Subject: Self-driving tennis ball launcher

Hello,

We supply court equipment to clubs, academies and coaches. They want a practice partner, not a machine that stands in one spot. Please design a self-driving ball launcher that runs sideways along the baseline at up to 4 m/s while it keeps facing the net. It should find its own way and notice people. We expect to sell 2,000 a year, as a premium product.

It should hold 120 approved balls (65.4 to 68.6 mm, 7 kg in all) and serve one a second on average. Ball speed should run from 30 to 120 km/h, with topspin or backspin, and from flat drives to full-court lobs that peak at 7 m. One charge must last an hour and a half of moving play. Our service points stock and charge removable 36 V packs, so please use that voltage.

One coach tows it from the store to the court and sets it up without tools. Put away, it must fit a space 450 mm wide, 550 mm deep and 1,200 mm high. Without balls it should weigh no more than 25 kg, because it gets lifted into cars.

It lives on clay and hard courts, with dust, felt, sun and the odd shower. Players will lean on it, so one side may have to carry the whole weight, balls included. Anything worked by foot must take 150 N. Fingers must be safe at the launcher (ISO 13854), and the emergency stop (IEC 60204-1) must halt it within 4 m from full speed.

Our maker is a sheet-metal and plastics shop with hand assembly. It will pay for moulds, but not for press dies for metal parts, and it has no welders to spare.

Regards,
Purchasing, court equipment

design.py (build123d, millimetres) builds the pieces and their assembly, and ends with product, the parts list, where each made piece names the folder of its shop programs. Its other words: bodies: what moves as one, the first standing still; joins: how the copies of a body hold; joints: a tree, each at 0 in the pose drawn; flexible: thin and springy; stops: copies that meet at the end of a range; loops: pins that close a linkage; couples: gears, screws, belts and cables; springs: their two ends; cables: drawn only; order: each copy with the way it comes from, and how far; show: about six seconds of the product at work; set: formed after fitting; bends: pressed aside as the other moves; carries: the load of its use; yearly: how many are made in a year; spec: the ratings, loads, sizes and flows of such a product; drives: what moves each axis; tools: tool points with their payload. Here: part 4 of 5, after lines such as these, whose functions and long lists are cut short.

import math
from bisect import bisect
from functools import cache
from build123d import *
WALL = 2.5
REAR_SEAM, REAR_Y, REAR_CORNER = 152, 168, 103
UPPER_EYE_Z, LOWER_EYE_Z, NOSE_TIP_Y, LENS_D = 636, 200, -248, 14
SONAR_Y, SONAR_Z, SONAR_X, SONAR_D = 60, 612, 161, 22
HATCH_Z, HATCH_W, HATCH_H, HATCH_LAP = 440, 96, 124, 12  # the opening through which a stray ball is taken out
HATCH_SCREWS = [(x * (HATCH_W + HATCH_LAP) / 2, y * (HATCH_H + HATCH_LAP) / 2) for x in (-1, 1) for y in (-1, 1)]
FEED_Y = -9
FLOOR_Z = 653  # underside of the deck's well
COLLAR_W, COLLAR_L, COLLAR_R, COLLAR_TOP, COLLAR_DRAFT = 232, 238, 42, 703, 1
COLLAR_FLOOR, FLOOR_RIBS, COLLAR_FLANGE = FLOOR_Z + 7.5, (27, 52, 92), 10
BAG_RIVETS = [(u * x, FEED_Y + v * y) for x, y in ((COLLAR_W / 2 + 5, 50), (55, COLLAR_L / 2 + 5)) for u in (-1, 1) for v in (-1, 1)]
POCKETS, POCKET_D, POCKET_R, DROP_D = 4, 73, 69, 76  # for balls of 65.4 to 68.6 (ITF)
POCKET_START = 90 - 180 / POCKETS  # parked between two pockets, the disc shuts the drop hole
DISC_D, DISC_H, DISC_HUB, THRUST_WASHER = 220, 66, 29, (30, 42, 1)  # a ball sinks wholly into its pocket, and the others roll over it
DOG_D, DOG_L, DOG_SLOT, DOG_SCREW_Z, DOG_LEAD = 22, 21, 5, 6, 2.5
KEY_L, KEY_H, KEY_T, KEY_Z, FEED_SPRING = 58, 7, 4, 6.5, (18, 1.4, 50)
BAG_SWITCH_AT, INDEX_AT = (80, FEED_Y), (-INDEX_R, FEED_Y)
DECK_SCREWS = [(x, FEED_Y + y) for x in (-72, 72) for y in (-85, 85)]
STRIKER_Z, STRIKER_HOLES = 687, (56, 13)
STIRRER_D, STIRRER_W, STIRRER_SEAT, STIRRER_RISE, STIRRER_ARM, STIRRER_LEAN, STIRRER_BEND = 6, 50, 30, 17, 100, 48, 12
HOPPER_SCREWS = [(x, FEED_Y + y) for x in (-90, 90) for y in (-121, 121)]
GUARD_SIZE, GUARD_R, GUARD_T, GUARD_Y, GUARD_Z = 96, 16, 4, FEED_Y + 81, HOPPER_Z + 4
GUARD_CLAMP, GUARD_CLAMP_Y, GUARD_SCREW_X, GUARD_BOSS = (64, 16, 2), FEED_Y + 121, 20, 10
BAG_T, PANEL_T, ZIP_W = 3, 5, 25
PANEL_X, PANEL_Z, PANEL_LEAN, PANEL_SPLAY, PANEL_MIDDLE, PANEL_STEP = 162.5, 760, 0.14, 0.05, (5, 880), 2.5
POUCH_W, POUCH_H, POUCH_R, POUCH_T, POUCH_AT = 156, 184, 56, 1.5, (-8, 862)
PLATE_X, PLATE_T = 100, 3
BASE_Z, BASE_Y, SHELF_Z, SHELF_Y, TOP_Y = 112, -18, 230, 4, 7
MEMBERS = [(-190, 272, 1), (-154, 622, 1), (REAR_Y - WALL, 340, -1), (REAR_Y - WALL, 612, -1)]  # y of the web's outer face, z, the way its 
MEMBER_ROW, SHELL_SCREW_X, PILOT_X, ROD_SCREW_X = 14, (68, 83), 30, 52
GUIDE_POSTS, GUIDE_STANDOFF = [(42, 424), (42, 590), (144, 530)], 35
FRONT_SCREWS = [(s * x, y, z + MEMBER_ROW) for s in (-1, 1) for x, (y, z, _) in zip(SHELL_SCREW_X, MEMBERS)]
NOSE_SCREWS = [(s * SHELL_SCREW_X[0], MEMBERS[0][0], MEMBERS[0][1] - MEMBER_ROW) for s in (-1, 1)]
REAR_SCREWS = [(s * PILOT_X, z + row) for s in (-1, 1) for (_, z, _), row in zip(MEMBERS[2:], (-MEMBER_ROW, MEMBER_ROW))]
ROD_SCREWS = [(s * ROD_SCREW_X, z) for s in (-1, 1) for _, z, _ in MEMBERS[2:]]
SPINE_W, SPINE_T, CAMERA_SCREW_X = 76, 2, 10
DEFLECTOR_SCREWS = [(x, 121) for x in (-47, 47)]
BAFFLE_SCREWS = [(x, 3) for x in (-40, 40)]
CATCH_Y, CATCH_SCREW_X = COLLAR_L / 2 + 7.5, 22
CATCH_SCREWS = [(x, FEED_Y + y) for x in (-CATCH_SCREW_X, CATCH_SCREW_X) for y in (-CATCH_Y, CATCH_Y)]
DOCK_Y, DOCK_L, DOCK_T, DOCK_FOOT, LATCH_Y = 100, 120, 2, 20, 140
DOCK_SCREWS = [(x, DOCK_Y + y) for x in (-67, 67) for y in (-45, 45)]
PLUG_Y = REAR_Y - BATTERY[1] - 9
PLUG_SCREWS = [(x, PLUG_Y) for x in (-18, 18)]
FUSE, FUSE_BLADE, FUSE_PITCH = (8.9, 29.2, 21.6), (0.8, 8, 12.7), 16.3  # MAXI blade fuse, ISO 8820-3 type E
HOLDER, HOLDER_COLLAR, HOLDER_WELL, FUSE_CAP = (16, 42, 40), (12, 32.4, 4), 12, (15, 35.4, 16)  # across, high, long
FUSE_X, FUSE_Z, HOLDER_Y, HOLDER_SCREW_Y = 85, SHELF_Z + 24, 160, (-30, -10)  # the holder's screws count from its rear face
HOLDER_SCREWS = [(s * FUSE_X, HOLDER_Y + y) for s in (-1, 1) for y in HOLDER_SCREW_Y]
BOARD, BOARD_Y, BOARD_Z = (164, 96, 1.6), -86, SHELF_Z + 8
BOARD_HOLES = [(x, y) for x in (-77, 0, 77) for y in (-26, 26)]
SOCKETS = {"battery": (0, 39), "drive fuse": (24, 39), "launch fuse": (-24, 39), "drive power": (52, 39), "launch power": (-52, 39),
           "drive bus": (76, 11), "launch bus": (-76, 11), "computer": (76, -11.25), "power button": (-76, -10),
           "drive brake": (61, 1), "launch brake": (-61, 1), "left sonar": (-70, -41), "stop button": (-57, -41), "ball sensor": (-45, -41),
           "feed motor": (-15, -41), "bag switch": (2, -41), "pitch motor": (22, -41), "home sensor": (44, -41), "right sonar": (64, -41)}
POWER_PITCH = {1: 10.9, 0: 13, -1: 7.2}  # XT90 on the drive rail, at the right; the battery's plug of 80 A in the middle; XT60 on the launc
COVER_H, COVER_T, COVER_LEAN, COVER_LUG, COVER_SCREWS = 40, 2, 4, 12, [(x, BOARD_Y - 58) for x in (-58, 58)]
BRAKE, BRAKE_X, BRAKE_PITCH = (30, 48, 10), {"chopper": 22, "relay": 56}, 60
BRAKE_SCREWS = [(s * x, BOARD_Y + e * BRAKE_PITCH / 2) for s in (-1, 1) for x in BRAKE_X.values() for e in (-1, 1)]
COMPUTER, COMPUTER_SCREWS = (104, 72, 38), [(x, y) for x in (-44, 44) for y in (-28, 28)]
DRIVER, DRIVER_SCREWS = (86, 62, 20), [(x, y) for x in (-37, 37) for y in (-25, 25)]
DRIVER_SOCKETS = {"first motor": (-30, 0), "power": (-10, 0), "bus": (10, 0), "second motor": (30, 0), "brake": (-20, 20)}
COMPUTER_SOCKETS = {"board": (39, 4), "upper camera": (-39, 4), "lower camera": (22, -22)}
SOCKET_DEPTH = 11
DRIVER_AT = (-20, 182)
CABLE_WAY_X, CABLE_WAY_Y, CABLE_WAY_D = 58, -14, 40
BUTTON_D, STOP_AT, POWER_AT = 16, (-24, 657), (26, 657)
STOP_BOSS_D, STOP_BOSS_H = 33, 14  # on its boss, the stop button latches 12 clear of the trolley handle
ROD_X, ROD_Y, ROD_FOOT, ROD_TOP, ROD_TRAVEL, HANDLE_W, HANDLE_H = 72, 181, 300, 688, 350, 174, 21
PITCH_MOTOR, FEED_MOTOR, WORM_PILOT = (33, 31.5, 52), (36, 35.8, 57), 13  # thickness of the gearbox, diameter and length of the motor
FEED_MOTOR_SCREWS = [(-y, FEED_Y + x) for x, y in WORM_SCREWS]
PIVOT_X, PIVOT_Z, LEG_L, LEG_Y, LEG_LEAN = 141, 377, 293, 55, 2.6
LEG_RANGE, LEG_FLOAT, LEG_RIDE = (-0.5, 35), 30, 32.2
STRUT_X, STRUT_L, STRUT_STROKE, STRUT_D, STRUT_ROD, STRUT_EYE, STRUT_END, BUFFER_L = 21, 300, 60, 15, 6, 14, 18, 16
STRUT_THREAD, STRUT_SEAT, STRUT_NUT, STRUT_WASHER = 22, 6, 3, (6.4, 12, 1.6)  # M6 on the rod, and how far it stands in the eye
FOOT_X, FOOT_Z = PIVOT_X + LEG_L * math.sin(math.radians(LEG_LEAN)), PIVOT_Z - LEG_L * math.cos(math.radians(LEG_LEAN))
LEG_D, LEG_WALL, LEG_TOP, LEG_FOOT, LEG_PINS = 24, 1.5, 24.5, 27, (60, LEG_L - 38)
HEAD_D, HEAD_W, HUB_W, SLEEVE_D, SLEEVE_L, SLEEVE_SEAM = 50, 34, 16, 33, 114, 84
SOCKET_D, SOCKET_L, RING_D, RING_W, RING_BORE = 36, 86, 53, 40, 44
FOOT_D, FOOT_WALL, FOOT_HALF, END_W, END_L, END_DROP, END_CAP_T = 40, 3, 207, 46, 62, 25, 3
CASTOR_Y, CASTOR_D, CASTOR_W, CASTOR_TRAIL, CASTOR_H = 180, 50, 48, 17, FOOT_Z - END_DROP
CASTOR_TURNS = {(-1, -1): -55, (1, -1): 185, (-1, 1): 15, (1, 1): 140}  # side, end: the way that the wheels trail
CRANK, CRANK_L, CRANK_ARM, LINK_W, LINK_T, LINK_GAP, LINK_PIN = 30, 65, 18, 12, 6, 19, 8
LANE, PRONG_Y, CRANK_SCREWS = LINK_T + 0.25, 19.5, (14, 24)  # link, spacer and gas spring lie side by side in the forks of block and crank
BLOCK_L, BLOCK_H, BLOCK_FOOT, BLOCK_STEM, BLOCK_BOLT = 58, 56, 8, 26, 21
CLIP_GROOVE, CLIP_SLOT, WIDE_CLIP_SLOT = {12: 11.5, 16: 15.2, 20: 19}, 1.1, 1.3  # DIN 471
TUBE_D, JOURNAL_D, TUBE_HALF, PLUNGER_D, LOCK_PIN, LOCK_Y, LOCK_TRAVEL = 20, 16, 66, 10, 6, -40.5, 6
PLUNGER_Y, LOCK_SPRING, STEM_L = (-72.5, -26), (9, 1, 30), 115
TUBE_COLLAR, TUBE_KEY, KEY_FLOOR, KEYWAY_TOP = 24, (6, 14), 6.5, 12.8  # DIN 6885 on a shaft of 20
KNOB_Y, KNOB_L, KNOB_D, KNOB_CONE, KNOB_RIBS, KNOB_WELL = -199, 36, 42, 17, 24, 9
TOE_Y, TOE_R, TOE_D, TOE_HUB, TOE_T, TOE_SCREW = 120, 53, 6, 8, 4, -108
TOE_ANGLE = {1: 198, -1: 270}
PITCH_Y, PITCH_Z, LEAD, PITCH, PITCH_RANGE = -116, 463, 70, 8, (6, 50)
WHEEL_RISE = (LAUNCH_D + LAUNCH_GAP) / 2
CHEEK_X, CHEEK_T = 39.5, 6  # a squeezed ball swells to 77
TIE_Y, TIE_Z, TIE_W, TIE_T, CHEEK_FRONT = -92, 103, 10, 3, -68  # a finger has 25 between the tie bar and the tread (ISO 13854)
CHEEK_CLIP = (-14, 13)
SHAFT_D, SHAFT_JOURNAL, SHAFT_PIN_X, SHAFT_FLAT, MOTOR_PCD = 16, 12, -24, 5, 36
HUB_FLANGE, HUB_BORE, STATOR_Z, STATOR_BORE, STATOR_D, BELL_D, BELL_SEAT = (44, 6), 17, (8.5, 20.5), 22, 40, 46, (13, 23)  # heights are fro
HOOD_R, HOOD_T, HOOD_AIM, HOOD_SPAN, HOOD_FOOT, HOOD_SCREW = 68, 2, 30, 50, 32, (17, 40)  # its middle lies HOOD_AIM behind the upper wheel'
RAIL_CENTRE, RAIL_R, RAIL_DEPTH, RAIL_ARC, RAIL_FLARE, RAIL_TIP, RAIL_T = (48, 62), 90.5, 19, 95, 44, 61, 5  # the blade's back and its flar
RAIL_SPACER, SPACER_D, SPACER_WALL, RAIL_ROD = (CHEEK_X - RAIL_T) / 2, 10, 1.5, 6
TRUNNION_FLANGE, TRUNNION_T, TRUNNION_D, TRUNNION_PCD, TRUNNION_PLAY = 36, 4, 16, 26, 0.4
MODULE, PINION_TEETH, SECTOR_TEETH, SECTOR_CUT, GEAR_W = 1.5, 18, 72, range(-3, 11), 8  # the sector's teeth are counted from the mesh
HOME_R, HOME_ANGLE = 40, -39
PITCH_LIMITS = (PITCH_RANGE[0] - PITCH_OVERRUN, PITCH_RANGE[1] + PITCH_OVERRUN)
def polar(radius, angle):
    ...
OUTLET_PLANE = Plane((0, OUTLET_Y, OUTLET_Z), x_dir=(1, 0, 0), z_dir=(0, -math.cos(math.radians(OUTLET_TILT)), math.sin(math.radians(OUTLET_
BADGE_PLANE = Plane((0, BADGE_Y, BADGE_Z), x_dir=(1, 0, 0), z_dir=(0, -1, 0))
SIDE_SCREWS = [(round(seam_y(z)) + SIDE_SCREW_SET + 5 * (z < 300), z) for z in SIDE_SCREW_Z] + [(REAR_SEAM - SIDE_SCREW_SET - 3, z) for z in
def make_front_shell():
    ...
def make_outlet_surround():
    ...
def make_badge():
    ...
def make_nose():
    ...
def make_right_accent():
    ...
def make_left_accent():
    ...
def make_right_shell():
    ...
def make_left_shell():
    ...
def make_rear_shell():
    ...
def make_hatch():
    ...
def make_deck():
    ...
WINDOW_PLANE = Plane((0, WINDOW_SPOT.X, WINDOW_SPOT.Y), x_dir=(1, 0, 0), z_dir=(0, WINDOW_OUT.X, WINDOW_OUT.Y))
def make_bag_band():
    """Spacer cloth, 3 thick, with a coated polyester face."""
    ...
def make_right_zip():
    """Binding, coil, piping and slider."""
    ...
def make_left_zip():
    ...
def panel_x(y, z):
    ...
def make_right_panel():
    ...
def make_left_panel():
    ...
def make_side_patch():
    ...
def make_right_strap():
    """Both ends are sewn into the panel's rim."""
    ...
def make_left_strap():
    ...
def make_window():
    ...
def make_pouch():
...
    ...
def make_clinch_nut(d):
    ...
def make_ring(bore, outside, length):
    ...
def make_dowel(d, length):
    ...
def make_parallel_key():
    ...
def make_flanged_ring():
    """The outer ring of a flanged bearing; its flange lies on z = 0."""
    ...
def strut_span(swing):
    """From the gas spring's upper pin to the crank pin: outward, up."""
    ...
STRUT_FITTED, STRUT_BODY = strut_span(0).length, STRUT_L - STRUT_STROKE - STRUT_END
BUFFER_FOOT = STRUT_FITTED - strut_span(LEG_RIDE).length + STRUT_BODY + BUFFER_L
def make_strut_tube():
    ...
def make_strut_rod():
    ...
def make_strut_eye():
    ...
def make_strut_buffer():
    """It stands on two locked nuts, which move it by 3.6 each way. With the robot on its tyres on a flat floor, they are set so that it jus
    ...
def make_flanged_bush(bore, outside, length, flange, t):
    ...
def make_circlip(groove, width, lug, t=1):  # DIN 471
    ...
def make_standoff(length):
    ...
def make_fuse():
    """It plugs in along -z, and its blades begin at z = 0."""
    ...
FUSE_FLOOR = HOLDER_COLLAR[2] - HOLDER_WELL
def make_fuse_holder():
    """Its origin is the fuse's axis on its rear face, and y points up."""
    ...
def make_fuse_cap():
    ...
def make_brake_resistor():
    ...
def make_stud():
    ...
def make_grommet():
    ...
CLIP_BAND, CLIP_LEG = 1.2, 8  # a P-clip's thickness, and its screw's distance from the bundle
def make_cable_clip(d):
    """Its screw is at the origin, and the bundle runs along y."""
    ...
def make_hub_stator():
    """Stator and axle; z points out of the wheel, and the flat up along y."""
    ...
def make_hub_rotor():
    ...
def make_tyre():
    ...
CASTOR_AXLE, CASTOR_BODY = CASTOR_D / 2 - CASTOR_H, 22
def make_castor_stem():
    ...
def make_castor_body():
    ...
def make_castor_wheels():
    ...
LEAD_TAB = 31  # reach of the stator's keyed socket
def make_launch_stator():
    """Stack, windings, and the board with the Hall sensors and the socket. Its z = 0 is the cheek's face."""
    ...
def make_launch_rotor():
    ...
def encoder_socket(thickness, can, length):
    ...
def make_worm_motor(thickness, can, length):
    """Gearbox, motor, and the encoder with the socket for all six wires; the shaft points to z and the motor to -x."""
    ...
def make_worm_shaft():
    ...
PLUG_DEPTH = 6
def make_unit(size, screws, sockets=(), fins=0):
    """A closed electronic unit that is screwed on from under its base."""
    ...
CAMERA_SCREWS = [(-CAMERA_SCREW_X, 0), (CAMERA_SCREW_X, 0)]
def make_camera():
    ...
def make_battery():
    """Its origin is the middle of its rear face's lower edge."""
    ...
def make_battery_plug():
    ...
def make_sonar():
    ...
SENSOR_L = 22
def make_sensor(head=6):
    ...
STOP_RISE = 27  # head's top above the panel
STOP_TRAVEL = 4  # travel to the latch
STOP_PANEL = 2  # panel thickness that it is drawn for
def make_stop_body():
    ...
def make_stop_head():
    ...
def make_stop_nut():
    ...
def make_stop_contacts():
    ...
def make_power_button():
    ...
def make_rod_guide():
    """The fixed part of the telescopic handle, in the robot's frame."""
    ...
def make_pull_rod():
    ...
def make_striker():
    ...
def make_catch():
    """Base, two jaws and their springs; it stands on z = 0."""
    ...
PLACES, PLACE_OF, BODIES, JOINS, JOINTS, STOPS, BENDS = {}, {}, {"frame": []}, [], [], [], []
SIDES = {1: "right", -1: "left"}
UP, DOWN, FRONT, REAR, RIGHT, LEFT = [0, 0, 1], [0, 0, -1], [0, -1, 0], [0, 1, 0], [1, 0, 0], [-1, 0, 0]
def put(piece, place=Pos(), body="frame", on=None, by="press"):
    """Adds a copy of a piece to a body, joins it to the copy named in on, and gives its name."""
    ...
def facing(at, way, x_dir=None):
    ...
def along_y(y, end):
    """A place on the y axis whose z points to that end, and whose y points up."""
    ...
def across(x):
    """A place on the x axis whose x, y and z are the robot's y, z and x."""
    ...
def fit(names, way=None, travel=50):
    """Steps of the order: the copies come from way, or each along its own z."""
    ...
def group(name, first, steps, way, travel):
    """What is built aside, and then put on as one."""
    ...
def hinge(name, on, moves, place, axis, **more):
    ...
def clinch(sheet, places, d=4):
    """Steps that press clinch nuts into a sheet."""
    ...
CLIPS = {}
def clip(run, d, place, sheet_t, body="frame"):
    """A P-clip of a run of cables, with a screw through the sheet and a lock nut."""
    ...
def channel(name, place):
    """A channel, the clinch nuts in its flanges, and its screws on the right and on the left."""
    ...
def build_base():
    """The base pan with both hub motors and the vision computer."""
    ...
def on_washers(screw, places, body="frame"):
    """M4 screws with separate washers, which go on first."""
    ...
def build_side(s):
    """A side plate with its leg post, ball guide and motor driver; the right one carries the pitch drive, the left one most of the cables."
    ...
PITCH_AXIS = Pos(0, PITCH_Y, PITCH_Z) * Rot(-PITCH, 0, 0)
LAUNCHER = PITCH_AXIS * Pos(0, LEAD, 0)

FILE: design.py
def build_launcher():
    at = lambda x, y=0, z=0: LAUNCHER * across(x) * Pos(y, z)
    outside, flip, body = CHEEK_X + CHEEK_T, Rot(180, 0, 0), "launcher"
    hinge("pitch", "frame", body, PITCH_AXIS, LEFT, range=[a - PITCH for a in PITCH_LIMITS])
    left, right = put("Motor cheek", at(-outside), body), put("Bearing cheek", at(CHEEK_X), body)
    steps, bearings = [], []
    for name, z in (("upper wheel", WHEEL_RISE), ("lower wheel", -WHEEL_RISE)):
        hinge(name, body, name, at(0, 0, z), LEFT if z > 0 else RIGHT)  # at the gap, both treads run toward the outlet
        motor = at(-outside, 0, z) * flip
        inner = put("Flanged inner ring", at(FIXED_SIDE, 0, z), name)
        steps += fit([put("Flanged outer ring", motor, body), inner], LEFT, 20)
        shaft = put("Wheel shaft", at(0, 0, z), name, inner)
        steps += group(name + " shaft", shaft, fit(put("Spring pin 4x24", at(SHAFT_PIN_X, 0, z) * facing((-12, 0, 0), RIGHT), name, shaft), travel=30), RIGHT, 60)
        steps += fit(put("Circlip 12", at(FIXED_SIDE - 0.05, 0, z) * flip, name), travel=30)
        hub = put("Stator hub", motor, body)
        steps += fit(hub) + fit([put("Screw M4x12", at(-CHEEK_X, u, z + v), body) for u, v in MOTOR_SCREWS])
        steps += fit([put("Launch stator", motor * Rot(0, 0, math.copysign(90, z)), body, hub, "glue"), put("Launch rotor", motor, name)], LEFT)
        steps += fit(put("Screw M4x10", motor * Pos(0, 0, BELL_SEAT[1] + 2.5), name))
        core = put("Wheel core", at(0, 0, z), name)
        steps += group(name, core, fit(put("Tread", at(0, 0, z), name, core, "overmould"), RIGHT, 70), RIGHT, 100)
        steps += fit(put("Circlip 16", at(CORE_HUB[1] + 0.05, 0, z), name), travel=30)
        bearings += fit([put("Bearing outer ring", at(CHEEK_X, 0, z), body), put("Bearing inner ring", at(CHEEK_X, 0, z), name, shaft)], RIGHT, 20)
        bearings += fit(put("Circlip 12", at(SHAFT_CLIP, 0, z), name), travel=10)
    steps += fit([put("Shoulder screw 6x90", at(-outside, *spot) * flip, body) for spot in RAIL_RODS], travel=110)
    for x in (-CHEEK_X, -RAIL_SPACER, 0, RAIL_SPACER + RAIL_T):
        steps += fit([put("Rail spacer", at(x, *spot), body) for spot in RAIL_RODS], travel=110)
        steps += fit(put("Rail blade", at(x + RAIL_SPACER), body), travel=90) if x in (-CHEEK_X, 0) else []
    apron = lambda s: fit([put("Screw M4x14", at(s * outside, *spot) * Rot(90 - 90 * s, 0, 0), body) for spot in APRON_SCREWS], travel=25)
    steps += fit(put("Wheel apron", at(0), body), travel=100) + apron(-1) + fit(right, travel=40) + apron(1)
    steps += fit([put("Lock nut M5", at(outside, *spot), body) for spot in RAIL_RODS], travel=25) + bearings
    tie, hood = LAUNCHER * Pos(0, 0, TIE_Z) * along_y(TIE_Y, -1), at(0, 0, WHEEL_RISE) * Rot(0, 0, -HOOD_AIM)
    steps += fit(put("Tie bar", tie, body)) + fit([put("Screw M3x10", tie * Pos(s * (outside - CHEEK_T / 2), 0, TIE_T), body) for s in SIDES])
    steps += fit(put("Wheel hood", hood, body), list(Plane(hood).y_dir))
    steps += fit([put("Screw M4x8", at(s * (hood_half(HOOD_SCREW[1]) + HOOD_T + 0.02), *spot) * Rot(90 - 90 * s, 0, 0), body) for s in SIDES for spot in HOOD_TAPS])
    steps += fit([put("Trunnion", at(outside, -LEAD), body), put("Trunnion", at(-outside, -LEAD) * flip, body)])
    sector = put("Pitch sector", at(outside, -LEAD), body)  # the bench jig holds it by its boss while its screws are drawn
    STOPS.extend({"joint": "pitch", "at": a - PITCH, "between": [sector, "Pitch bracket-1"]} for a in PITCH_LIMITS)
    steps += fit(sector, travel=70) + fit(put("Magnet", at(outside + GEAR_W - 3, -LEAD) * Pos(*polar(HOME_R, HOME_ANGLE)), body, sector, "glue"), travel=15)
    steps += fit([put("Screw M4x14", at(outside + GEAR_W, *spot), body) for spot in CHEEK_TAPS])
    steps += fit([put("Screw M4x10", at(-outside - TRUNNION_T, *spot) * flip, body) for spot in CHEEK_TAPS])
    steps += clip("cheek", 10, at(-outside, *CHEEK_CLIP) * facing((0, 0, 0), DOWN, REAR), 0, body)
    return group("launcher", left, steps, RIGHT, 60)


def fuse_place(s):
    return Pos(s * FUSE_X, 0, FUSE_Z) * along_y(HOLDER_Y, 1)

def build_shelf():
    shelf, steps, screws = channel(*PAN_PLACES[1])
    steps += fit([put("Board standoff", Pos(x, BOARD_Y + y, SHELF_Z - 2), on=shelf) for x, y in BOARD_HOLES], DOWN, 15)
    steps += clinch(shelf, [facing((x, y, SHELF_Z - 2), DOWN) for x, y in DOCK_SCREWS]) + fit([put("Grommet", Pos(x, y, SHELF_Z), on=shelf, by="snap") for x, y in CABLE_WAYS], travel=15)
    steps += clinch(shelf, [Pos(x, y, SHELF_Z) for x, y in BRAKE_SCREWS], 3) + clinch(shelf, [facing((x, y, SHELF_Z - 2), DOWN) for x, y in COVER_SCREWS], 3)
    steps += fit([put("Brake resistor", facing((s * x, BOARD_Y, SHELF_Z - 2), DOWN, RIGHT)) for s in SIDES for x in BRAKE_X.values()])
    steps += fit([put("Screw M3x6", facing((x, y, SHELF_Z - 3.5), DOWN)) for x, y in BRAKE_SCREWS])
    steps += fit(put("Battery dock", Pos(DOCK_START, DOCK_Y, SHELF_Z))) + fit([put("Screw M4x8", Pos(x, y, SHELF_Z + DOCK_T)) for x, y in DOCK_SCREWS])
    steps += fit(put("Battery plug", Pos(0, PLUG_Y, SHELF_Z)), FRONT) + fit([put("Fuse holder", fuse_place(s)) for s in SIDES], UP)
    steps += fit([put("Screw M3x8", facing((x, y, SHELF_Z - 2), DOWN)) for x, y in PLUG_SCREWS + HOLDER_SCREWS])
    board = Pos(0, BOARD_Y, BOARD_Z)
    steps += fit(put("Control board", board)) + fit([put("Screw M3x6", board * Pos(*spot, BOARD[2])) for spot in BOARD_HOLES])
    return group("shelf", shelf, steps, RIGHT, 200), screws


def build_cover():
    """The harness lies in its clips before these are shut. Each lead has a plug at both ends, and the cover goes on when every motor and sensor of the frame is plugged in."""
    return fit(put("Board cover", Pos(0, BOARD_Y, SHELF_Z + COVER_DROP)), FRONT, 150) + fit([put("Screw M3x6", Pos(x, y, SHELF_Z + COVER_T)) for x, y in COVER_SCREWS], travel=15)


def build_fuses():
    """They are changed from outside, under their caps beside the battery."""
    steps = []
    for k, (s, name) in enumerate(((1, "Drive fuse"), (-1, "Launch fuse")), 1):
        steps += fit(put(name, fuse_place(s) * Pos(0, 0, FUSE_FLOOR), on=f"Fuse holder-{k}")) + fit(put("Fuse cap", fuse_place(s), on=f"Fuse holder-{k}"))
    return steps


DEFLECTOR_PLACE = facing((0, DEFLECTOR_END, FLOOR_Z - 2), DOWN, FRONT)


def build_top():
    """The top plate with the feed motor, the bag switch, the index sensor and the sheets that lead the ball."""
    plate, steps, screws = channel(*PAN_PLACES[2])
    steps += clinch(plate, [facing((x, y, FLOOR_Z - 2), DOWN) for x, y in DECK_SCREWS])
    switch = facing((*BAG_SWITCH_AT, FLOOR_Z), DOWN)
    steps += fit(put("Bag switch", switch), UP) + fit(put("Sensor nut", switch * Pos(0, 0, 2)), travel=25)
    motor, dog = facing((0, FEED_Y, FLOOR_Z - 2), UP, REAR), Pos(0, FEED_Y, FLOOR_Z + 0.5)
    steps += fit(put("Index sensor", facing((*INDEX_AT, COLLAR_FLOOR - 1), DOWN)), UP)
    steps += fit([put("Sensor nut", facing((*INDEX_AT, z), way)) for z, way in ((FLOOR_Z, UP), (FLOOR_Z - 2, DOWN))], travel=25)
    steps += fit([put("Feed motor", motor), put("Feed motor shaft", motor, "feed disc")], DOWN) + on_washers("Screw M4x8", [Pos(x, y, FLOOR_Z) for x, y in FEED_MOTOR_SCREWS])
    steps += fit(put("Feed dog", dog, "feed disc")) + fit(put("Set screw M4x6", dog * facing((0, 9, DOG_SCREW_Z), REAR), "feed disc"), travel=15)
    for name, place, holes in (("Ball deflector", DEFLECTOR_PLACE, DEFLECTOR_HOLES), ("Ball baffle", facing((0, BAFFLE_START, FLOOR_Z - 2), DOWN, REAR), BAFFLE_HOLES)):
        sheet = put(name, place)
        steps += group(name.lower(), sheet, clinch(sheet, [place * Pos(x, y, 2) for x, y, _ in holes]), DOWN, 50)
    steps += fit([put("Screw M4x8", Pos(x, y, FLOOR_Z)) for x, y in DEFLECTOR_SCREWS + BAFFLE_SCREWS])
    eye = DEFLECTOR_PLACE * ramp_plane().location
    steps += fit(put("Ball sensor", eye), list(-Plane(eye).z_dir), 26) + fit(put("Sensor nut", eye * Pos(0, 0, DEFLECTOR["t"])), travel=21)
    hinge("feed", "frame", "feed disc", motor, UP)
    return group("top", plate, steps, UP, 110), screws


def build_member(k):
    """A cross member; the front ones carry the cameras, the rear ones the pull rod."""
    (y, z, way), (name, place) = MEMBERS[k], PAN_PLACES[3 + k]
    member, steps, screws = channel(name, place)
    if way < 0:
        steps += clinch(member, [facing((x, y - 2, height), FRONT) for x, height in ROD_SCREWS + REAR_SCREWS if abs(height - z) <= MEMBER_ROW])
    else:
        if k == 0:
            spine = Pos(0, 0, z) * along_y(y, -1)
            steps += clinch(member, [place * Pos(s * PILOT_X, row, 2) for s in SIDES for row in ROWS])
            steps += fit(put("Camera spine", spine)) + fit([put("Screw M4x8", spine * Pos(s * PILOT_X, row, SPINE_T)) for s in SIDES for row in ROWS])
        eye = Pos(0, 0, (LOWER_EYE_Z, UPPER_EYE_Z)[k]) * along_y(y - SPINE_T * (k == 0), -1)
        steps += fit(put("Camera", eye)) + fit([put("Screw M3x8", eye * facing((*spot, -2), DOWN)) for spot in CAMERA_SCREWS])
    return group(f"member {k + 1}", member, steps, REAR, 60), screws


def build_front():
    """Front shell and nose are screwed to the front members on the bench; the whole slides in between the side plates, and is screwed from the sides."""
    front, nose, sides = put("Front shell"), put("Nose"), []
    steps = fit(put("Outlet surround", on=front, by="glue"), list(OUTLET_PLANE.z_dir)) + fit(put("Badge", BADGE_PLANE.location, on=front, by="glue"))
    for more, screws in map(build_member, (0, 1)):
        steps += more
        sides += screws[-1] + screws[1]
    inside = lambda spots: fit([put("Tapping screw 3.5x13", facing((x, y + 2, z), REAR)) for x, y, z in spots])
    steps += inside(FRONT_SCREWS)
    steps += group("nose", nose, [step for s in SIDES for step in fit(put(f"{SIDES[s].title()} accent", on=nose, by="glue"), (s, 0, 0))], FRONT, 140) + inside(NOSE_SCREWS)
    return group("front", front, steps, FRONT, 140) + fit(sides)


def build_shells():
    """Each lead to a camera, sonar or button has slack, and is plugged into its socket while the shell stands a hand's width off."""
    steps = build_front()
    rear, stop, power = put("Rear shell"), *(facing((x, REAR_Y + rise, z), REAR, RIGHT) for (x, z), rise in ((STOP_AT, STOP_BOSS_H), (POWER_AT, 0)))
    buttons = fit([put("Stop body", stop), put("Stop head", stop, "stop button")]) + fit(put("Stop nut", stop * Pos(0, 0, STOP_PANEL - WALL)), FRONT) + fit(put("Stop contacts", stop), FRONT)
    buttons += fit(put("Power button", power)) + fit(put("Button nut", power * facing((0, 0, -WALL), DOWN)))
    hatch = facing((0, REAR_Y, HATCH_Z), REAR, RIGHT)
    buttons += fit(put("Hatch", hatch)) + fit([put("Tapping screw 2.9x9.5", hatch * Pos(*spot, WALL)) for spot in HATCH_SCREWS])
    JOINTS.append({"name": "stop button", "type": "slide", "on": "frame", "moves": "stop button", "at": list((stop * Pos(0, 0, STOP_RISE)).position), "axis": FRONT, "range": [0, STOP_TRAVEL]})
    steps += group("rear", rear, buttons, REAR, 70) + fit([put("Screw M4x8", facing((x, REAR_Y, z), REAR)) for x, z in REAR_SCREWS])
    for s in SIDES:
        shell, seat = put(f"{SIDES[s].title()} shell"), facing((s * (SONAR_X - 4), SONAR_Y, SONAR_Z), (s, 0, 0))
        steps += group(f"{SIDES[s]} cover", shell, fit(put("Sonar", seat)) + fit(put("Sonar nut", seat * facing((0, 0, -WALL), DOWN)), travel=25), (s, 0, 0), 80)
        steps += fit([put("Tapping screw 2.9x9.5", facing((s * (PLATE_X + 2), y, z), (s, 0, 0))) for y, z in SIDE_SCREWS], travel=80)
    deck = put("Deck")
    catches = fit([put("Catch", Pos(0, FEED_Y + e * CATCH_Y, FLOOR_Z + WALL)) for e in (-1, 1)]) + fit([put("Screw M3x8", facing((x, y, FLOOR_Z), DOWN)) for x, y in CATCH_SCREWS])
    steps += group("deck", deck, catches, UP, 70) + fit([put("Screw M4x8", Pos(x, y, FLOOR_Z + WALL)) for x, y in DECK_SCREWS])
    steps += fit([put("Rod guide"), put("Pull rod", body="pull rod")], REAR) + fit([put("Screw M4x14", facing((x, REAR_Y + 5, z), REAR)) for x, z in ROD_SCREWS])
    JOINTS.append({"name": "pull rod", "type": "slide", "on": "frame", "moves": "pull rod", "at": [ROD_X, ROD_Y, ROD_TOP], "axis": UP, "range": [0, ROD_TRAVEL], "holds_by": "hand"})  # its own push-button lock holds it in and out
    STOPS.extend({"joint": "pull rod", "at": at, "between": ["Pull rod-1", "Rod guide-1"]} for at in (0, ROD_TRAVEL))
    return steps


def build_outrigger(s):
    side, turn = SIDES[s], Rot(0, 0, 90 - 90 * s)
    leg, foot, link, lock, strut, rod = (f"{side} {part}" for part in ("leg", "foot", "link", "lock", "strut", "strut rod"))
    pivot, ankle, lean, upright = turn * Pos(PIVOT_X, 0, PIVOT_Z), turn * Pos(FOOT_X, 0, FOOT_Z), Rot(0, -LEG_LEAN, 0), Rot(90, 0, 0)
    axial, outward, span = Pos(s * PIVOT_X, 0, PIVOT_Z) * Rot(-90, 0, 0), (0, -s, 0), strut_span(0)
    way = lambda e: (0, e * s, 0)
    lane = lambda place, x, k: place * Pos(x, k * LANE + LINK_T / 2) * upright
    spacers = lambda x, *lanes: [step for k in lanes for step in fit(put("Link spacer", lane(pivot, x, k)), UP, 30)]
    keyed = axial * Rot(0, 0, 90 + 90 * s)
    block, tube, stop = put("Pivot block", pivot * upright), put("Pivot tube", keyed), put("Stop pin", pivot * Pos(-CRANK, 60) * upright)
    steps = group(f"{side} pivot", tube, fit(put("Parallel key", keyed * facing((KEY_FLOOR, 0, PRONG_Y), RIGHT, UP)), travel=15), REAR, 110)
    steps += fit(put("Circlip 20", Pos(s * PIVOT_X, 0, PIVOT_Z) * along_y(BLOCK_CLIP, -1)), travel=45)
    steps += fit(put("Foot link", pivot * Pos(-CRANK, LINK_T / 2 - LANE) * lean * upright, link), DOWN)
    steps += spacers(-CRANK, 0, 1) + fit(stop, FRONT, 130)
    spring = pivot * facing((STRUT_X, LANE, 0), (span.X, 0, span.Y), (-span.Y, 0, span.X))
    piston, cylinder, seat = put("Strut rod", spring, rod), put("Strut tube", spring, strut), spring * Pos(0, 0, BUFFER_FOOT)
    BENDS.append([put("Strut buffer", seat * Pos(0, 0, -BUFFER_L), rod, piston), cylinder])
    stack = [BENDS[-1][0], put("Washer M6", seat, rod), *(put("Thin nut M6", seat * Pos(0, 0, STRUT_WASHER[2] + k * STRUT_NUT), rod) for k in range(2))]
    stack.append(put("Strut eye", spring * Pos(0, 0, STRUT_FITTED) * Rot(180, 0, 0), rod))
    steps += group(f"{side} gas spring", [cylinder, piston], [step for copy in stack for step in fit(copy, list(Plane(spring).z_dir))], (s, 0, 0), 60) + spacers(STRUT_X, -1, 0)
    steps += fit(put("Strut pin", pivot * Pos(STRUT_X, 30) * upright), FRONT, 70)
    steps += fit([put(f"Set screw M4x{length}", PLACE_OF[block] * facing((x, LINK_PIN / 2 + length, PRONG_Y), REAR)) for x, length in ((-CRANK, 8), (STRUT_X, 6))], travel=25)
    plunger = put("Lock plunger", axial, lock)
    pin = put("Lock pin", axial * facing((-HEAD_D / 2, 0, LOCK_Y), RIGHT), lock, plunger)
    steps += fit(put("Lock spring", axial * Pos(0, 0, PLUNGER_Y[1])), FRONT, 80) + fit(plunger, FRONT) + fit(pin, (s, 0, 0), 60)
    crank = ankle * upright
    steps += fit(put("Foot crank", crank, foot), DOWN) + fit(put("Link spacer", lane(ankle, -CRANK, 0), foot), DOWN, 30)
    steps += fit(put("Crank pin", ankle * Pos(-CRANK, 30) * upright, foot), FRONT, 70) + fit(put("Foot tube", crank, foot), FRONT, 260)
    steps += fit([put("Tapping screw 2.9x9.5", crank * facing((0, FOOT_D / 2 + 3.5, e * z), REAR), foot) for e in (-1, 1) for z in CRANK_SCREWS], travel=15)
    steps += fit(put("Set screw M4x5", crank * facing((-CRANK, CRANK_ARM / 2, PRONG_Y), REAR), foot), travel=15)
    heads = {}
    for e in (-1, 1):
        top = pivot * lean * Pos(0, e * LEG_Y)
        down, own_y = list(-Plane(top).z_dir), way(e)
        head = heads[e * s] = put("Leg head", top * upright, leg)
        pipe = put("Leg tube", top * Rot(180, 0, 0), leg)
        socket = put("Leg socket", top * Pos(0, 0, -LEG_L) * upright, leg)
        shin = fit(put("Pivot bush", top * Pos(0, 7.5) * upright, leg, head), own_y) + fit(pipe, down, 100) + fit(socket, down, 70)
        shin += fit([put(f"Spring pin 5x{length}", top * Pos(0, length / 2, -z) * upright, leg, part) for z, length, part in zip(LEG_PINS, (32, 40), (head, socket))], own_y)
        shin += fit(put("Foot bush", top * Pos(0, 0, -LEG_L) * along_y(e * RING_W / 2, e), leg, socket, "snap"))
        steps += group(f"{side} shin {2 - (e < 0)}", head, shin, own_y, 180) + fit(put("Circlip 16", pivot * along_y(e * CLIP_AT, e)), travel=15)
    toe = ankle * upright * Rot(0, 0, TOE_ANGLE[s])
    for e in (-1, 1):
        steps += fit(put("Toe lever", toe * Pos(0, 0, -e * TOE_Y), foot), way(e), 100)
        steps += fit(put("Tapping screw 2.9x9.5", toe * Rot(0, 0, TOE_SCREW) * facing((FOOT_D / 2 + 3, 0, -e * TOE_Y), RIGHT), foot), travel=15)
    steps += fit(put("Toe bar", toe * Pos(TOE_R, 0), foot), list(Plane(toe).x_dir), 30)
    steps += fit([put("Screw M3x10", toe * facing((TOE_R, 0, e * (TOE_Y + TOE_T / 2)), (0, 0, e)), foot) for e in (-1, 1)], travel=15)
    for e, end in ((-1, "front"), (1, "rear")):
        at = lambda y: Pos(s * FOOT_X, 0, FOOT_Z) * along_y(e * y, e)
        swivel, wheels = f"{side} {end} castor", f"{side} {end} castor wheels"
        castor = Pos(s * FOOT_X, e * CASTOR_Y, CASTOR_H) * Rot(0, 0, CASTOR_TURNS[s, e])
        axle = castor * facing((CASTOR_TRAIL, 0, CASTOR_AXLE), REAR)
        foot_end = put("Foot end", at(FOOT_HALF - END_L), foot)
        steps += fit(foot_end, travel=70) + fit(put("Castor nut", at(CASTOR_Y), foot))
        steps += fit([put("Castor stem", castor, foot), put("Castor body", castor, swivel), put("Castor wheels", axle, wheels)], DOWN, 30)
        steps += fit(put("Foot cap", at(FOOT_HALF), foot, foot_end, "glue"), travel=20)
        hinge(swivel, foot, swivel, castor, UP)
        hinge(wheels, swivel, wheels, axle, Plane(axle).z_dir)
    steps = group(f"{side} outrigger", block, steps, (s, 0, 0), 120)
    steps += fit([put("Screw M6x20", facing((s * (PLATE_X + BLOCK_FOOT), y, z), (s, 0, 0))) for y, z in BLOCK_BOLTS], travel=70)
    front = lambda y: Pos(s * PIVOT_X, 0, PIVOT_Z) * along_y(y, -1)
    steps += fit(put("Stud M5x16", front(PLUNGER_Y[0] - 8), lock), travel=140) + fit(put("Knob stem", front(PLUNGER_Y[0]), lock), travel=140)
    steps += fit(put("Knob", front(KNOB_Y + KNOB_L), lock)) + fit(put("Knob washer", front(KNOB_Y + KNOB_WELL), lock)) + fit(put("Screw M5x12", front(KNOB_Y + KNOB_WELL - 1.2), lock))
    JOINTS.append({"name": lock, "type": "slide", "on": "frame", "moves": lock, "at": list(front(LOCK_Y).position), "axis": REAR, "range": [0, LOCK_TRAVEL]})
    hinge(leg, "frame", leg, pivot, outward, range=list(LEG_RANGE), after={lock: LOCK_TRAVEL}, holds_by=[pin, heads[-1]])
    hinge(foot, leg, foot, ankle, outward, range=[-a for a in LEG_RANGE[::-1]])
    hinge(link, "frame", link, pivot * Pos(-CRANK, 0), outward, range=list(LEG_RANGE))
    spans = [strut_span(a) for a in LEG_RANGE]
    hinge(strut, "frame", strut, spring, outward, range=[round(span.get_signed_angle(end, Vector(UP)), 2) for end in spans])
    JOINTS.append({"name": rod, "type": "slide", "on": strut, "moves": rod, "at": list((spring * Pos(0, 0, STRUT_FITTED)).position), "axis": list(-Plane(spring).z_dir),
                   "range": [round(STRUT_FITTED - end.length, 2) for end in spans]})
    STOPS.extend({"joint": leg, "at": at, "between": [heads[-1], stop]} for at in LEG_RANGE)
    STOPS.extend({"joint": lock, "at": at, "between": [pin, tube]} for at in (0, LOCK_TRAVEL))
    return steps


POUCH_PLACE = facing((-panel_x(*POUCH_AT), *POUCH_AT), (-1, -PANEL_SPLAY, PANEL_LEAN), (PANEL_SPLAY, -1, 0))

DISC_PLACE = Pos(0, FEED_Y, COLLAR_FLOOR + WALL)


def build_bag():
    collar, steps = put("Collar"), []
    for e, catch in ((-1, "Catch-1"), (1, "Catch-2")):
        wall, spots = collar_wall(e).location, [(u * STRIKER_HOLES[0] / 2, v * STRIKER_HOLES[1] / 2) for u in (-1, 1) for v in (-1, 1)]
        steps += fit(put("Striker", wall, on=catch, by="snap")) + fit([put("Screw M3x10", wall * Pos(u, v, 1.5)) for u, v in spots])
        steps += fit([put("Lock nut M3", wall * facing((u, v, -WALL), DOWN)) for u, v in spots], travel=20)
    disc = put("Feed disc", DISC_PLACE, "feed disc")
    key = put("Feed key", DISC_PLACE * Rot(0, 0, POCKET_START) * Pos(0, KEY_T / 2, KEY_Z) * Rot(90, 0, 0), "feed key")
    inside = fit([put("Magnet", DISC_PLACE * Pos(*spot, 2), "feed disc", disc, "glue") for spot in MAGNET_SPOTS], DOWN, 15)
    inside += fit(put("Feed spring", DISC_PLACE * Pos(0, 0, KEY_Z + KEY_H), "feed disc"), DOWN, 70) + fit(key, DOWN)
    JOINTS.append({"name": "feed key", "type": "slide", "on": "feed disc", "moves": "feed key", "at": list((DISC_PLACE * Pos(0, 0, KEY_Z)).position), "axis": UP, "range": [0, DOG_SLOT + 0.5]})
    STOPS.extend({"joint": "feed key", "at": at, "between": [key, other]} for at, other in ((0, "Feed dog-1"), (DOG_SLOT + 0.5, disc)))
    steps += fit(put("Thrust washer", DISC_PLACE), travel=60) + group("disc", disc, inside, UP, 70)
    steps += fit(put("Disc ring", Pos(0, FEED_Y, COLLAR_FLOOR - 3.2), "feed disc", disc, "glue"), DOWN)
    steps += fit(put("Magnet", facing((*BAG_SWITCH_AT, COLLAR_FLOOR), DOWN), on=collar, by="glue"), travel=15)
    band = put("Bag band", on=collar, by="glue")
    steps += fit(band, UP, 60) + fit([put("Blind rivet", Pos(x, y, COLLAR_TOP + BAG_T), on=[band, collar], by="stake") for x, y in BAG_RIVETS], travel=12)
    floor, clamp = put("Hopper floor"), Pos(0, GUARD_CLAMP_Y, GUARD_Z + GUARD_T)
    guard = fit(put("Feed guard", Pos(0, GUARD_Y, GUARD_Z))) + fit(put("Guard clamp", clamp)) + fit([put("Tapping screw 2.9x13", clamp * Pos(x, 0, GUARD_CLAMP[2])) for x, _ in GUARD_SCREWS])
    steps += [{"group": "hopper", "steps": [{"put": [floor]}, *guard]}, {"put": ["@hopper"], "path": [[0, 0, 26], [300, 0, 0]]}]
    steps += fit([put("Tapping screw 2.9x13", facing((x, y, COLLAR_TOP - WALL), DOWN)) for x, y in HOPPER_SCREWS])
    steps += fit(put("Stirrer", DISC_PLACE * Pos(0, 0, DISC_H), "feed disc", disc, "glue"), travel=STIRRER_SEAT + 15)
    steps += fit(put("Window", WINDOW_PLANE.location, on=band, by="sew"))
    for s, side in SIDES.items():
        zipper = put(f"{side.title()} zip", on=band, by="sew")
        steps += fit(zipper, (s, 0, 0), 60) + fit(put(f"{side.title()} panel", on=zipper, by="sew"), (s, 0, 0), 60)
        steps += fit(put(f"{side.title()} strap", on=f"{side.title()} panel-1", by="sew"), REAR)
    steps += fit(put("Pouch", POUCH_PLACE, on="Left panel-1", by="sew")) + fit(put("Side patch", on="Right panel-1", by="sew"), RIGHT)
    return group("bag", collar, steps, UP, 90)


def build_robot():
    steps, screws = build_base()
    steps += build_side(-1) + fit(screws[-1])
    right = list(screws[1])
    for more, screws in (build_shelf(), build_member(2)):
        steps += more + fit(screws[-1])
        right += screws[1]
    steps += build_launcher() + build_side(1) + fit(right)
    for more, screws in (build_top(), build_member(3)):
        steps += more + fit(screws[-1] + screws[1])
    steps += build_cover() + build_shells() + build_fuses() + build_outrigger(1) + build_outrigger(-1)
    return steps + fit(put("Battery", Pos(0, REAR_Y, SHELF_Z), on="Battery dock-1", by="snap"), REAR, 170) + build_bag()


ORDER = build_robot()


def copies(name, piece):
    return [place * piece for place in PLACES[name]]


def tapped(spots, d, depth, pitch=None, z=0):
    return [{"male": False, "d": d, "pitch": pitch or {3: 0.5, 4: 0.7, 5: 0.8}[d], "from": [x, y, z], "to": [x, y, z + depth]} for x, y in spots]


def barrel(d, pitch, length):
    return [{"male": True, "d": d, "pitch": pitch, "from": [0, 0, 0], "to": [0, 0, length]}]


def cable(d, *points, finish="black rubber"):
    """A cable through points of the frame, or (body, point); it runs on at each of them from the one before to the one after."""
    named = [p if isinstance(p[0], str) else ("frame", p) for p in points]
    spots = [Vector(p) for _, p in named]
    legs = [(b - a).normalized() for a, b in zip(spots, spots[1:])]
    ways = [legs[0], *((a + b).normalized() for a, b in zip(legs, legs[1:])), legs[-1]]
    return {"d": d, "finish": finish, "through": [[body, list(p), list(way)] for (body, _), p, way in zip(named, spots, ways)]}


def socket(name, rise=8, u=0):
    """A lead's first points: on the control board's socket, and straight over it."""
    x, y = SOCKETS[name]
    return [(x + u, BOARD_Y + y, BOARD_Z + BOARD[2] + h) for h in (1, rise + 6)]


def on_part(copy, *heights):
    """A lead's last points, on the axis of a sensor or button."""
    return [tuple((PLACE_OF[copy] * Pos(0, 0, z)).position) for z in heights]


def plugged(copy, height, at):
    """A lead's last points: over a unit's socket, and on its floor."""
    return [tuple((PLACE_OF[copy] * Pos(*at, height + h)).position) for h in (3, -SOCKET_DEPTH)]


def on_driver(s, name):
    return plugged("Motor driver-2" if s > 0 else "Motor driver-1", DRIVER[2], DRIVER_SOCKETS[name])


def on_computer(name):
    return plugged("Vision computer-1", COMPUTER[2], COMPUTER_SOCKETS[name])


def on_launcher(*points):
    return [("launcher", tuple((LAUNCHER * Pos(p)).position)) for p in points]


def clipped(run, u=0, v=0):
    """A lead's points through the clips of a run, set off by u and v from the bundle's middle."""
    return [tuple((place * Pos(u, along, v)).position) for place in CLIPS[run] for along in (-9, 9)]


def up_post(name, s, u, v):
    """A lead from the control board, out under its cover's eave, to the top of a leg post."""
    x, y = SOCKETS[name]
    first = (0.6 * x + s * 25, BOARD_Y + y + 14, 268 + u)
    return [*socket(name), first, (s * 63 + 2 * v, max(first[1] + 14, -84), 271 + u), (s * 65 + 2 * v, -36, 271 + u), (s * 72 + v, -18, 277 + u), (s * 84, -3, 289), *clipped(SIDES[s], u, v)]


def on_worm_motor(copy, sizes):
    """A lead's last points: before a gear motor's socket, and on its floor."""
    return [tuple((PLACE_OF[copy] * encoder_socket(*sizes).location * Pos(0, 0, z)).position) for z in (8, -PLUG_DEPTH)]


def on_sensor(copy):
    return on_part(copy, SENSOR_L + 4, SENSOR_L - PLUG_DEPTH)


def on_resistor(s, name):
    """A brake resistor's lead, toward its rear end."""
    return [(s * BRAKE_X[name], BOARD_Y + BRAKE[1] / 2 + y, SHELF_Z - 8.5) for y in (8, 0)]

def power_wire(name, s, u, plus, *rest):
    """One of a pair of 6 mm2 silicone wires, from its pin on the board and out at the cover's rear. s is the socket's side, and u the pin's."""
    (x, y, _), over = foot = socket(name, 11, u * POWER_PITCH[s] / 2)
    return cable(5, *foot, (x, y + 4.4, over[2] + 10.6), (x, y + 15, over[2] + 15), *rest, finish="red rubber" if plus else "black rubber")


def battery_wire(u):
    x = u * POWER_PITCH[0] / 2
    return power_wire("battery", 0, u, u > 0, (x, PLUG_Y - 15, 273), (x, PLUG_Y - 4.4, 268.6), (x, PLUG_Y, SHELF_Z + 28))


def fuse_wires(name, s):
    """A fuse holder's two leads, which share one plug."""
    end = lambda e: [(s * FUSE_X, HOLDER_Y - HOLDER[2] + y, FUSE_Z + e * FUSE_PITCH / 2) for y in (-20, 0)]
    return [power_wire(name, s, -s, True, (s * 25, -8, 272), (s * 40, 7, 273), (s * 62, 15, 272), (s * 76, 50, 266), *end(1)),
            power_wire(name, s, s, True, (s * 34, -11, 272), (s * 50, 3, 268), (s * 68, 15, 260), (s * 80, 50, 250), *end(-1))]


def driver_wire(name, s, k):
    """k is -1 for the inner wire of the pair and 1 for the outer one."""
    x, y = s * (CABLE_WAY_X - 5 + 3 * k), CABLE_WAY_Y - 3
    ends = [(u, v - 3 * k, w) for u, v, w in on_driver(s, "power")]
    return power_wire(name, s, s * k, k > 0, (x, y - 4.4, 267), (x, y, 256), (x, y, SHELF_Z - 10), (x + s * 3, y - 6 - 2 * k, DRIVER_AT[1] + 12), *ends)


def down_way(name, s, at):
    """A lead's points through the shelf's grommet, and on to a motor driver."""
    x, y = s * (CABLE_WAY_X + at[0]), CABLE_WAY_Y + at[1]
    goal = DRIVER_AT[0] + DRIVER_SOCKETS[name][0]
    return [(x, y, SHELF_Z + 8), (x, y, SHELF_Z - 10), (s * 56, (y + 2 * goal) / 3, DRIVER_AT[1] + 12), *on_driver(s, name)]


def launch_lead(name, end, at):
    """From the left driver to the upper (1) or the lower (-1) launch motor, in a loop behind the pitch axis."""
    x, lane = -CHEEK_X - CHEEK_T - CLIP_BAND - 5, 2.5 * end
    loop = on_launcher((-70, 16 - LEAD, lane - 8), (x - 4, -34, lane), (x, -23, lane), (x, -5, lane), (x + 1, 10, 16 * end), (x + 2, 4, 38 * end), (x + 2, 0, (WHEEL_RISE - LEAD_TAB) * end))
    return cable(5, *down_way(name, -1, at)[::-1], (-65, -17 + lane, 262), (-67, -23 + lane, 285), (-75, -43 + lane, 303), (-88, -55 + lane, 317), *clipped("launch", lane), (-89, -68 + lane, 414), (-83, PITCH_Y + 22 + lane, 433), *loop)


def on_pouch(*points):
    return [tuple((POUCH_PLACE * Pos(p)).position) for p in points]


HUB_MOTOR = "hub motor 6.5 inch, 36 V 350 W, with Hall sensors, encoder and solid tyre"
LAUNCH_MOTOR = "frameless outrunner motor 46 x 19, 190 KV, 36 V 300 W, Hall sensors, stator bore 22, rotor hub 12 with a flat"
WORM_MOTOR = "worm gear motor 24 V 30 rpm, 1.8 N m, 58 x 40, shaft 8 mm, with encoder and socket"
FEED_GEAR_MOTOR = "worm gear motor 24 V 40 W, 4 N m at 30 rpm, 58 x 40 x 36 with a size 555 motor, shaft 8 mm, with encoder and socket"
GAS_SPRING = "gas spring 6/15 with an eye on its tube, stroke 60, length 300, 30 N, oil-damped in compression, rod threaded M6 x 22"
FLANGED_BEARING = "flanged ball bearing F6901 2RS, 12 x 24 x 6, flange 26.5 x 1.5"
CASTOR = "twin-wheel castor 50, M8 x 20, 40 kg, without hood"
STOP_BUTTON = "emergency stop button 16 mm, 30 mm head, twist release, 1 NC, with a keyed socket"
TROLLEY = "telescopic trolley handle with push-button lock, 350 mm stroke"
SPIN, SHOT = 1800, 360 / POCKETS

if __name__ == "__main__":
    assembly = Compound(children=[
        *copies("Front shell", make_front_shell()),  # Front shell
        *copies("Outlet surround", make_outlet_surround()),  # Outlet surround
        *copies("Badge", make_badge()),  # Badge
        *copies("Nose", make_nose()),  # Nose
        *copies("Right accent", make_right_accent()),  # Right accent
        *copies("Left accent", make_left_accent()),  # Left accent
        *copies("Right shell", make_right_shell()),  # Right shell
        *copies("Left shell", make_left_shell()),  # Left shell
        *copies("Rear shell", make_rear_shell()),  # Rear shell
        *copies("Hatch", make_hatch()),  # Hatch
        *copies("Deck", make_deck()),  # Deck
        *copies("Collar", make_collar()),  # Collar
        *copies("Feed disc", make_feed_disc()),  # Feed disc
        *copies("Disc ring", make_disc_ring()),  # Disc ring
        *copies("Feed dog", make_feed_dog()),  # Feed dog
        *copies("Feed key", make_feed_key()),  # Feed key
        *copies("Feed spring", make_feed_spring()),  # Feed spring
        *copies("Feed guard", make_feed_guard()),  # Feed guard
        *copies("Guard clamp", make_guard_clamp()),  # Guard clamp
        *copies("Hopper floor", make_hopper_floor()),  # Hopper floor
        *copies("Stirrer", make_stirrer()),  # Stirrer
        *copies("Bag band", make_bag_band()),  # Bag band
        *copies("Right panel", make_right_panel()),  # Right panel
        *copies("Left panel", make_left_panel()),  # Left panel
        *copies("Window", make_window()),  # Window
        *copies("Pouch", make_pouch()),  # Pouch
        *copies("Right zip", make_right_zip()),  # Right zip
        *copies("Left zip", make_left_zip()),  # Left zip
        *copies("Side patch", make_side_patch()),  # Side patch
        *copies("Right strap", make_right_strap()),  # Right strap
        *copies("Left strap", make_left_strap()),  # Left strap
        *copies("Striker", make_striker()),  # Striker
        *copies("Catch", make_catch()),  # Catch
        *copies("Side plate", make_side_plate()),  # Side plate
        *copies("Base pan", make_base_pan()),  # Base pan
        *copies("Shelf", make_shelf()),  # Shelf
        *copies("Top plate", make_top_plate()),  # Top plate
        *copies("Cross member", make_cross_member()),  # Cross member
        *copies("Rear member", make_rear_member()),  # Rear member
        *copies("Camera spine", make_camera_spine()),  # Camera spine
        *copies("Leg post", make_leg_post()),  # Leg post
        *copies("Ball guide", make_ball_guide()),  # Ball guide
        *copies("Axle saddle", make_axle_saddle()),  # Axle saddle
        *copies("Axle cap", make_axle_cap()),  # Axle cap
        *copies("Battery dock", make_battery_dock()),  # Battery dock
        *copies("Ball deflector", make_ball_deflector()),  # Ball deflector
        *copies("Ball baffle", make_ball_baffle()),  # Ball baffle
        *copies("Control board", make_control_board()),  # Control board
        *copies("Board cover", make_board_cover()),  # Board cover
        *copies("Hub stator", make_hub_stator()),  # Hub stator
        *copies("Hub rotor", make_hub_rotor()),  # Hub rotor
        *copies("Tyre", make_tyre()),  # Tyre
        *copies("Motor cheek", make_motor_cheek()),  # Motor cheek
        *copies("Bearing cheek", make_bearing_cheek()),  # Bearing cheek
        *copies("Stator hub", make_stator_hub()),  # Stator hub
        *copies("Wheel hood", make_wheel_hood()),  # Wheel hood
        *copies("Wheel apron", make_wheel_apron()),  # Wheel apron
        *copies("Tie bar", make_tie_bar()),  # Tie bar
        *copies("Rail blade", make_rail_blade()),  # Rail blade
        *copies("Rail spacer", make_rail_spacer()),  # Rail spacer
        *copies("Wheel shaft", make_wheel_shaft()),  # Wheel shaft
        *copies("Wheel core", make_wheel_core()),  # Wheel core
        *copies("Tread", make_tread()),  # Tread
        *copies("Trunnion", make_trunnion()),  # Trunnion
        *copies("Pitch sector", make_pitch_sector()),  # Pitch sector
        *copies("Pinion", make_pinion()),  # Pinion
        *copies("Pitch bracket", make_pitch_bracket()),  # Pitch bracket
        *copies("Pitch post", make_pitch_post()),  # Pitch post
        *copies("Launch stator", make_launch_stator()),  # Launch stator
        *copies("Launch rotor", make_launch_rotor()),  # Launch rotor
        *copies("Worm motor", make_worm_motor(*PITCH_MOTOR)),  # Worm motor
        *copies("Worm motor shaft", make_worm_shaft()),  # Worm motor shaft
        *copies("Feed motor", make_worm_motor(*FEED_MOTOR)),  # Feed motor
        *copies("Feed motor shaft", make_worm_shaft()),  # Feed motor shaft
        *copies("Pivot block", make_pivot_block()),  # Pivot block
        *copies("Pivot tube", make_pivot_tube()),  # Pivot tube
        *copies("Lock plunger", make_lock_plunger()),  # Lock plunger
        *copies("Knob stem", make_knob_stem()),  # Knob stem
        *copies("Lock spring", make_lock_spring()),  # Lock spring
        *copies("Knob", make_knob()),  # Knob
        *copies("Leg head", make_leg_head()),  # Leg head
        *copies("Leg tube", make_leg_tube()),  # Leg tube
        *copies("Leg socket", make_leg_socket()),  # Leg socket
        *copies("Foot tube", make_foot_tube()),  # Foot tube
        *copies("Foot crank", make_foot_crank()),  # Foot crank
        *copies("Foot link", make_foot_link()),  # Foot link
        *copies("Foot end", make_foot_end()),  # Foot end
        *copies("Foot cap", make_foot_cap()),  # Foot cap
        *copies("Castor nut", make_castor_nut()),  # Castor nut
        *copies("Toe lever", make_toe_lever()),  # Toe lever
        *copies("Toe bar", make_toe_bar()),  # Toe bar
        *copies("Strut tube", make_strut_tube()),  # Strut tube
        *copies("Strut rod", make_strut_rod()),  # Strut rod
        *copies("Strut eye", make_strut_eye()),  # Strut eye
        *copies("Strut buffer", make_strut_buffer()),  # Strut buffer
        *copies("Castor stem", make_castor_stem()),  # Castor stem
        *copies("Castor body", make_castor_body()),  # Castor body
        *copies("Castor wheels", make_castor_wheels()),  # Castor wheels
        *copies("Rod guide", make_rod_guide()),  # Rod guide
        *copies("Pull rod", make_pull_rod()),  # Pull rod
        *copies("Battery", make_battery()),  # Battery
        *copies("Battery plug", make_battery_plug()),  # Battery plug
        *copies("Fuse holder", make_fuse_holder()),  # Fuse holder
        *copies("Drive fuse", make_fuse()),  # Drive fuse
        *copies("Launch fuse", make_fuse()),  # Launch fuse
        *copies("Fuse cap", make_fuse_cap()),  # Fuse cap
        *copies("Motor driver", make_unit(DRIVER, DRIVER_SCREWS, DRIVER_SOCKETS.values())),  # Motor driver
        *copies("Brake resistor", make_brake_resistor()),  # Brake resistor
        *copies("Vision computer", make_unit(COMPUTER, COMPUTER_SCREWS, COMPUTER_SOCKETS.values(), fins=11)),  # Vision computer
        *copies("Camera", make_camera()),  # Camera
        *copies("Sonar", make_sonar()),  # Sonar
        *copies("Home sensor", make_sensor(head=0)),  # Home sensor
        *copies("Index sensor", make_sensor(head=0)),  # Index sensor
        *copies("Ball sensor", make_sensor()),  # Ball sensor
        *copies("Bag switch", make_sensor()),  # Bag switch
        *copies("Stop body", make_stop_body()),  # Stop body
        *copies("Stop head", make_stop_head()),  # Stop head
        *copies("Stop nut", make_stop_nut()),  # Stop nut
        *copies("Stop contacts", make_stop_contacts()),  # Stop contacts
        *copies("Power button", make_power_button()),  # Power button
        *copies("Sonar nut", make_nut(SONAR_D, 25, 3)),  # Sonar nut
        *copies("Button nut", make_nut(BUTTON_D, 19, 2.5)),  # Button nut
        *copies("Grommet", make_grommet()),  # Grommet
        *copies("Cable clip 6", make_cable_clip(6)),  # Cable clip 6
        *copies("Cable clip 8", make_cable_clip(8)),  # Cable clip 8
        *copies("Cable clip 10", make_cable_clip(10)),  # Cable clip 10
        *copies("Sensor nut", make_nut(SENSOR_D, 13, 4)),  # Sensor nut
        *copies("Magnet", make_dowel(6, 3)),  # Magnet
        *copies("Bearing outer ring", make_ring(16.4, BEARING_D, BEARING_W)),  # Bearing outer ring
        *copies("Bearing inner ring", make_ring(SHAFT_JOURNAL, 15.8, BEARING_W)),  # Bearing inner ring
        *copies("Flanged outer ring", make_flanged_ring()),  # Flanged outer ring
        *copies("Flanged inner ring", make_ring(SHAFT_JOURNAL, 15.8, BEARING_W)),  # Flanged inner ring
        *copies("Pitch bush", make_flanged_bush(12, BUSH_SEAT, 9, 20, 1)),  # Pitch bush
        *copies("Foot bush", make_foot_bush()),  # Foot bush
        *copies("Pivot bush", make_ring(JOURNAL_D + 0.02, 18, 15)),  # Pivot bush
        *copies("Thrust washer", make_ring(*THRUST_WASHER)),  # Thrust washer
        *copies("Circlip 12", make_circlip(CLIP_GROOVE[SHAFT_JOURNAL], 1.8, 3.3)),  # Circlip 12
        *copies("Circlip 16", make_circlip(CLIP_GROOVE[JOURNAL_D], 2.2, 3.7)),  # Circlip 16
        *copies("Circlip 20", make_circlip(CLIP_GROOVE[TUBE_D], 2.6, 4, 1.2)),  # Circlip 20
        *copies("Stop pin", make_dowel(LINK_PIN, 120)),  # Stop pin
        *copies("Crank pin", make_dowel(LINK_PIN, 60)),  # Crank pin
        *copies("Strut pin", make_dowel(LINK_PIN, 60)),  # Strut pin
        *copies("Link spacer", make_ring(LINK_PIN + 0.2, STRUT_EYE, LINK_T)),  # Link spacer
        *copies("Parallel key", make_parallel_key()),  # Parallel key
        *copies("Lock pin", make_dowel(LOCK_PIN, HEAD_D)),  # Lock pin
        *copies("Spring pin 5x32", make_ring(3, 5, 32)),  # Spring pin 5x32
        *copies("Spring pin 5x40", make_ring(3, 5, 40)),  # Spring pin 5x40
        *copies("Spring pin 4x24", make_ring(2.4, 4, 24)),  # Spring pin 4x24
        *copies("Standoff M4x35", make_standoff(GUIDE_STANDOFF)),  # Standoff M4x35
        *copies("Stud M5x16", make_stud()),  # Stud M5x16
        *copies("Washer M4", make_ring(4.3, 9, 0.8)),  # Washer M4
        *copies("Washer M6", make_ring(*STRUT_WASHER)),  # Washer M6
        *copies("Thin nut M6", make_nut(STRUT_ROD, 10, STRUT_NUT)),  # Thin nut M6
        *copies("Knob washer", make_ring(5.3, 15, 1.2)),  # Knob washer
        *copies("Blind rivet", make_blind_rivet(BAG_T + WALL)),  # Blind rivet
        *copies("Board standoff", make_ring(3, 4.2, 10)),  # Board standoff
        *copies("Clinch nut M3", make_clinch_nut(3)),  # Clinch nut M3
        *copies("Clinch nut M4", make_clinch_nut(4)),  # Clinch nut M4
        *copies("Clinch nut M6", make_clinch_nut(6)),  # Clinch nut M6
        *copies("Lock nut M3", make_nut(3, 5.5, 2.4, 1.6)),  # Lock nut M3
        *copies("Lock nut M4", make_nut(4, 7, 3.2, 1.8)),  # Lock nut M4
        *copies("Lock nut M5", make_nut(5, 8, 4.7, 1.5)),  # Lock nut M5
        *copies("Screw M3x6", make_button_screw(3, 6)),  # Screw M3x6
        *copies("Screw M3x8", make_button_screw(3, 8)),  # Screw M3x8
        *copies("Screw M3x10", make_button_screw(3, 10)),  # Screw M3x10
        *copies("Screw M4x8", make_button_screw(4, 8)),  # Screw M4x8
        *copies("Screw M4x10", make_button_screw(4, 10)),  # Screw M4x10
        *copies("Screw M4x12", make_button_screw(4, 12)),  # Screw M4x12
        *copies("Screw M4x14", make_button_screw(4, 14)),  # Screw M4x14
        *copies("Screw M5x12", make_cap_screw(5, 12)),  # Screw M5x12
        *copies("Shoulder screw 6x90", make_shoulder_screw(RAIL_ROD, 90)),  # Shoulder screw 6x90
        *copies("Screw M6x20", make_cap_screw(6, 20)),  # Screw M6x20
        *copies("Screw M6x45", make_cap_screw(6, 45)),  # Screw M6x45
        *copies("Tapping screw 2.9x9.5", make_tapping_screw(2.9, 9.5)),  # Tapping screw 2.9x9.5
        *copies("Tapping screw 2.9x13", make_tapping_screw(2.9, 13)),  # Tapping screw 2.9x13
        *copies("Tapping screw 3.5x13", make_tapping_screw(3.5, 13)),  # Tapping screw 3.5x13
        *copies("Set screw M4x5", make_set_screw(5)),  # Set screw M4x5
        *copies("Set screw M4x6", make_set_screw(6)),  # Set screw M4x6
        *copies("Set screw M4x8", make_set_screw(8)),  # Set screw M4x8
    ])

product = {
    "name": "Self-driving tennis ball launcher",
    "yearly": 2000,
    "pieces": {
        "Front shell": {"folder": "front_shell", "material": "PC-ABS", "finish": "#666b76 plastic"},
        "Outlet surround": {"folder": "outlet_surround", "material": "PC-ABS", "finish": "#5d616b plastic"},
        "Badge": {"folder": "badge", "material": "PC", "finish": "black plastic"},
        "Nose": {"folder": "nose", "material": "PC-ABS", "finish": "#9096a1 plastic"},
        "Right accent": {"folder": "right_accent", "material": "PC", "finish": "#4d3a80 plastic"},
        "Left accent": {"folder": "left_accent", "material": "PC", "finish": "#4d3a80 plastic"},
        "Right shell": {"folder": "right_shell", "material": "PC-ABS", "finish": "#a9adb8 plastic"},
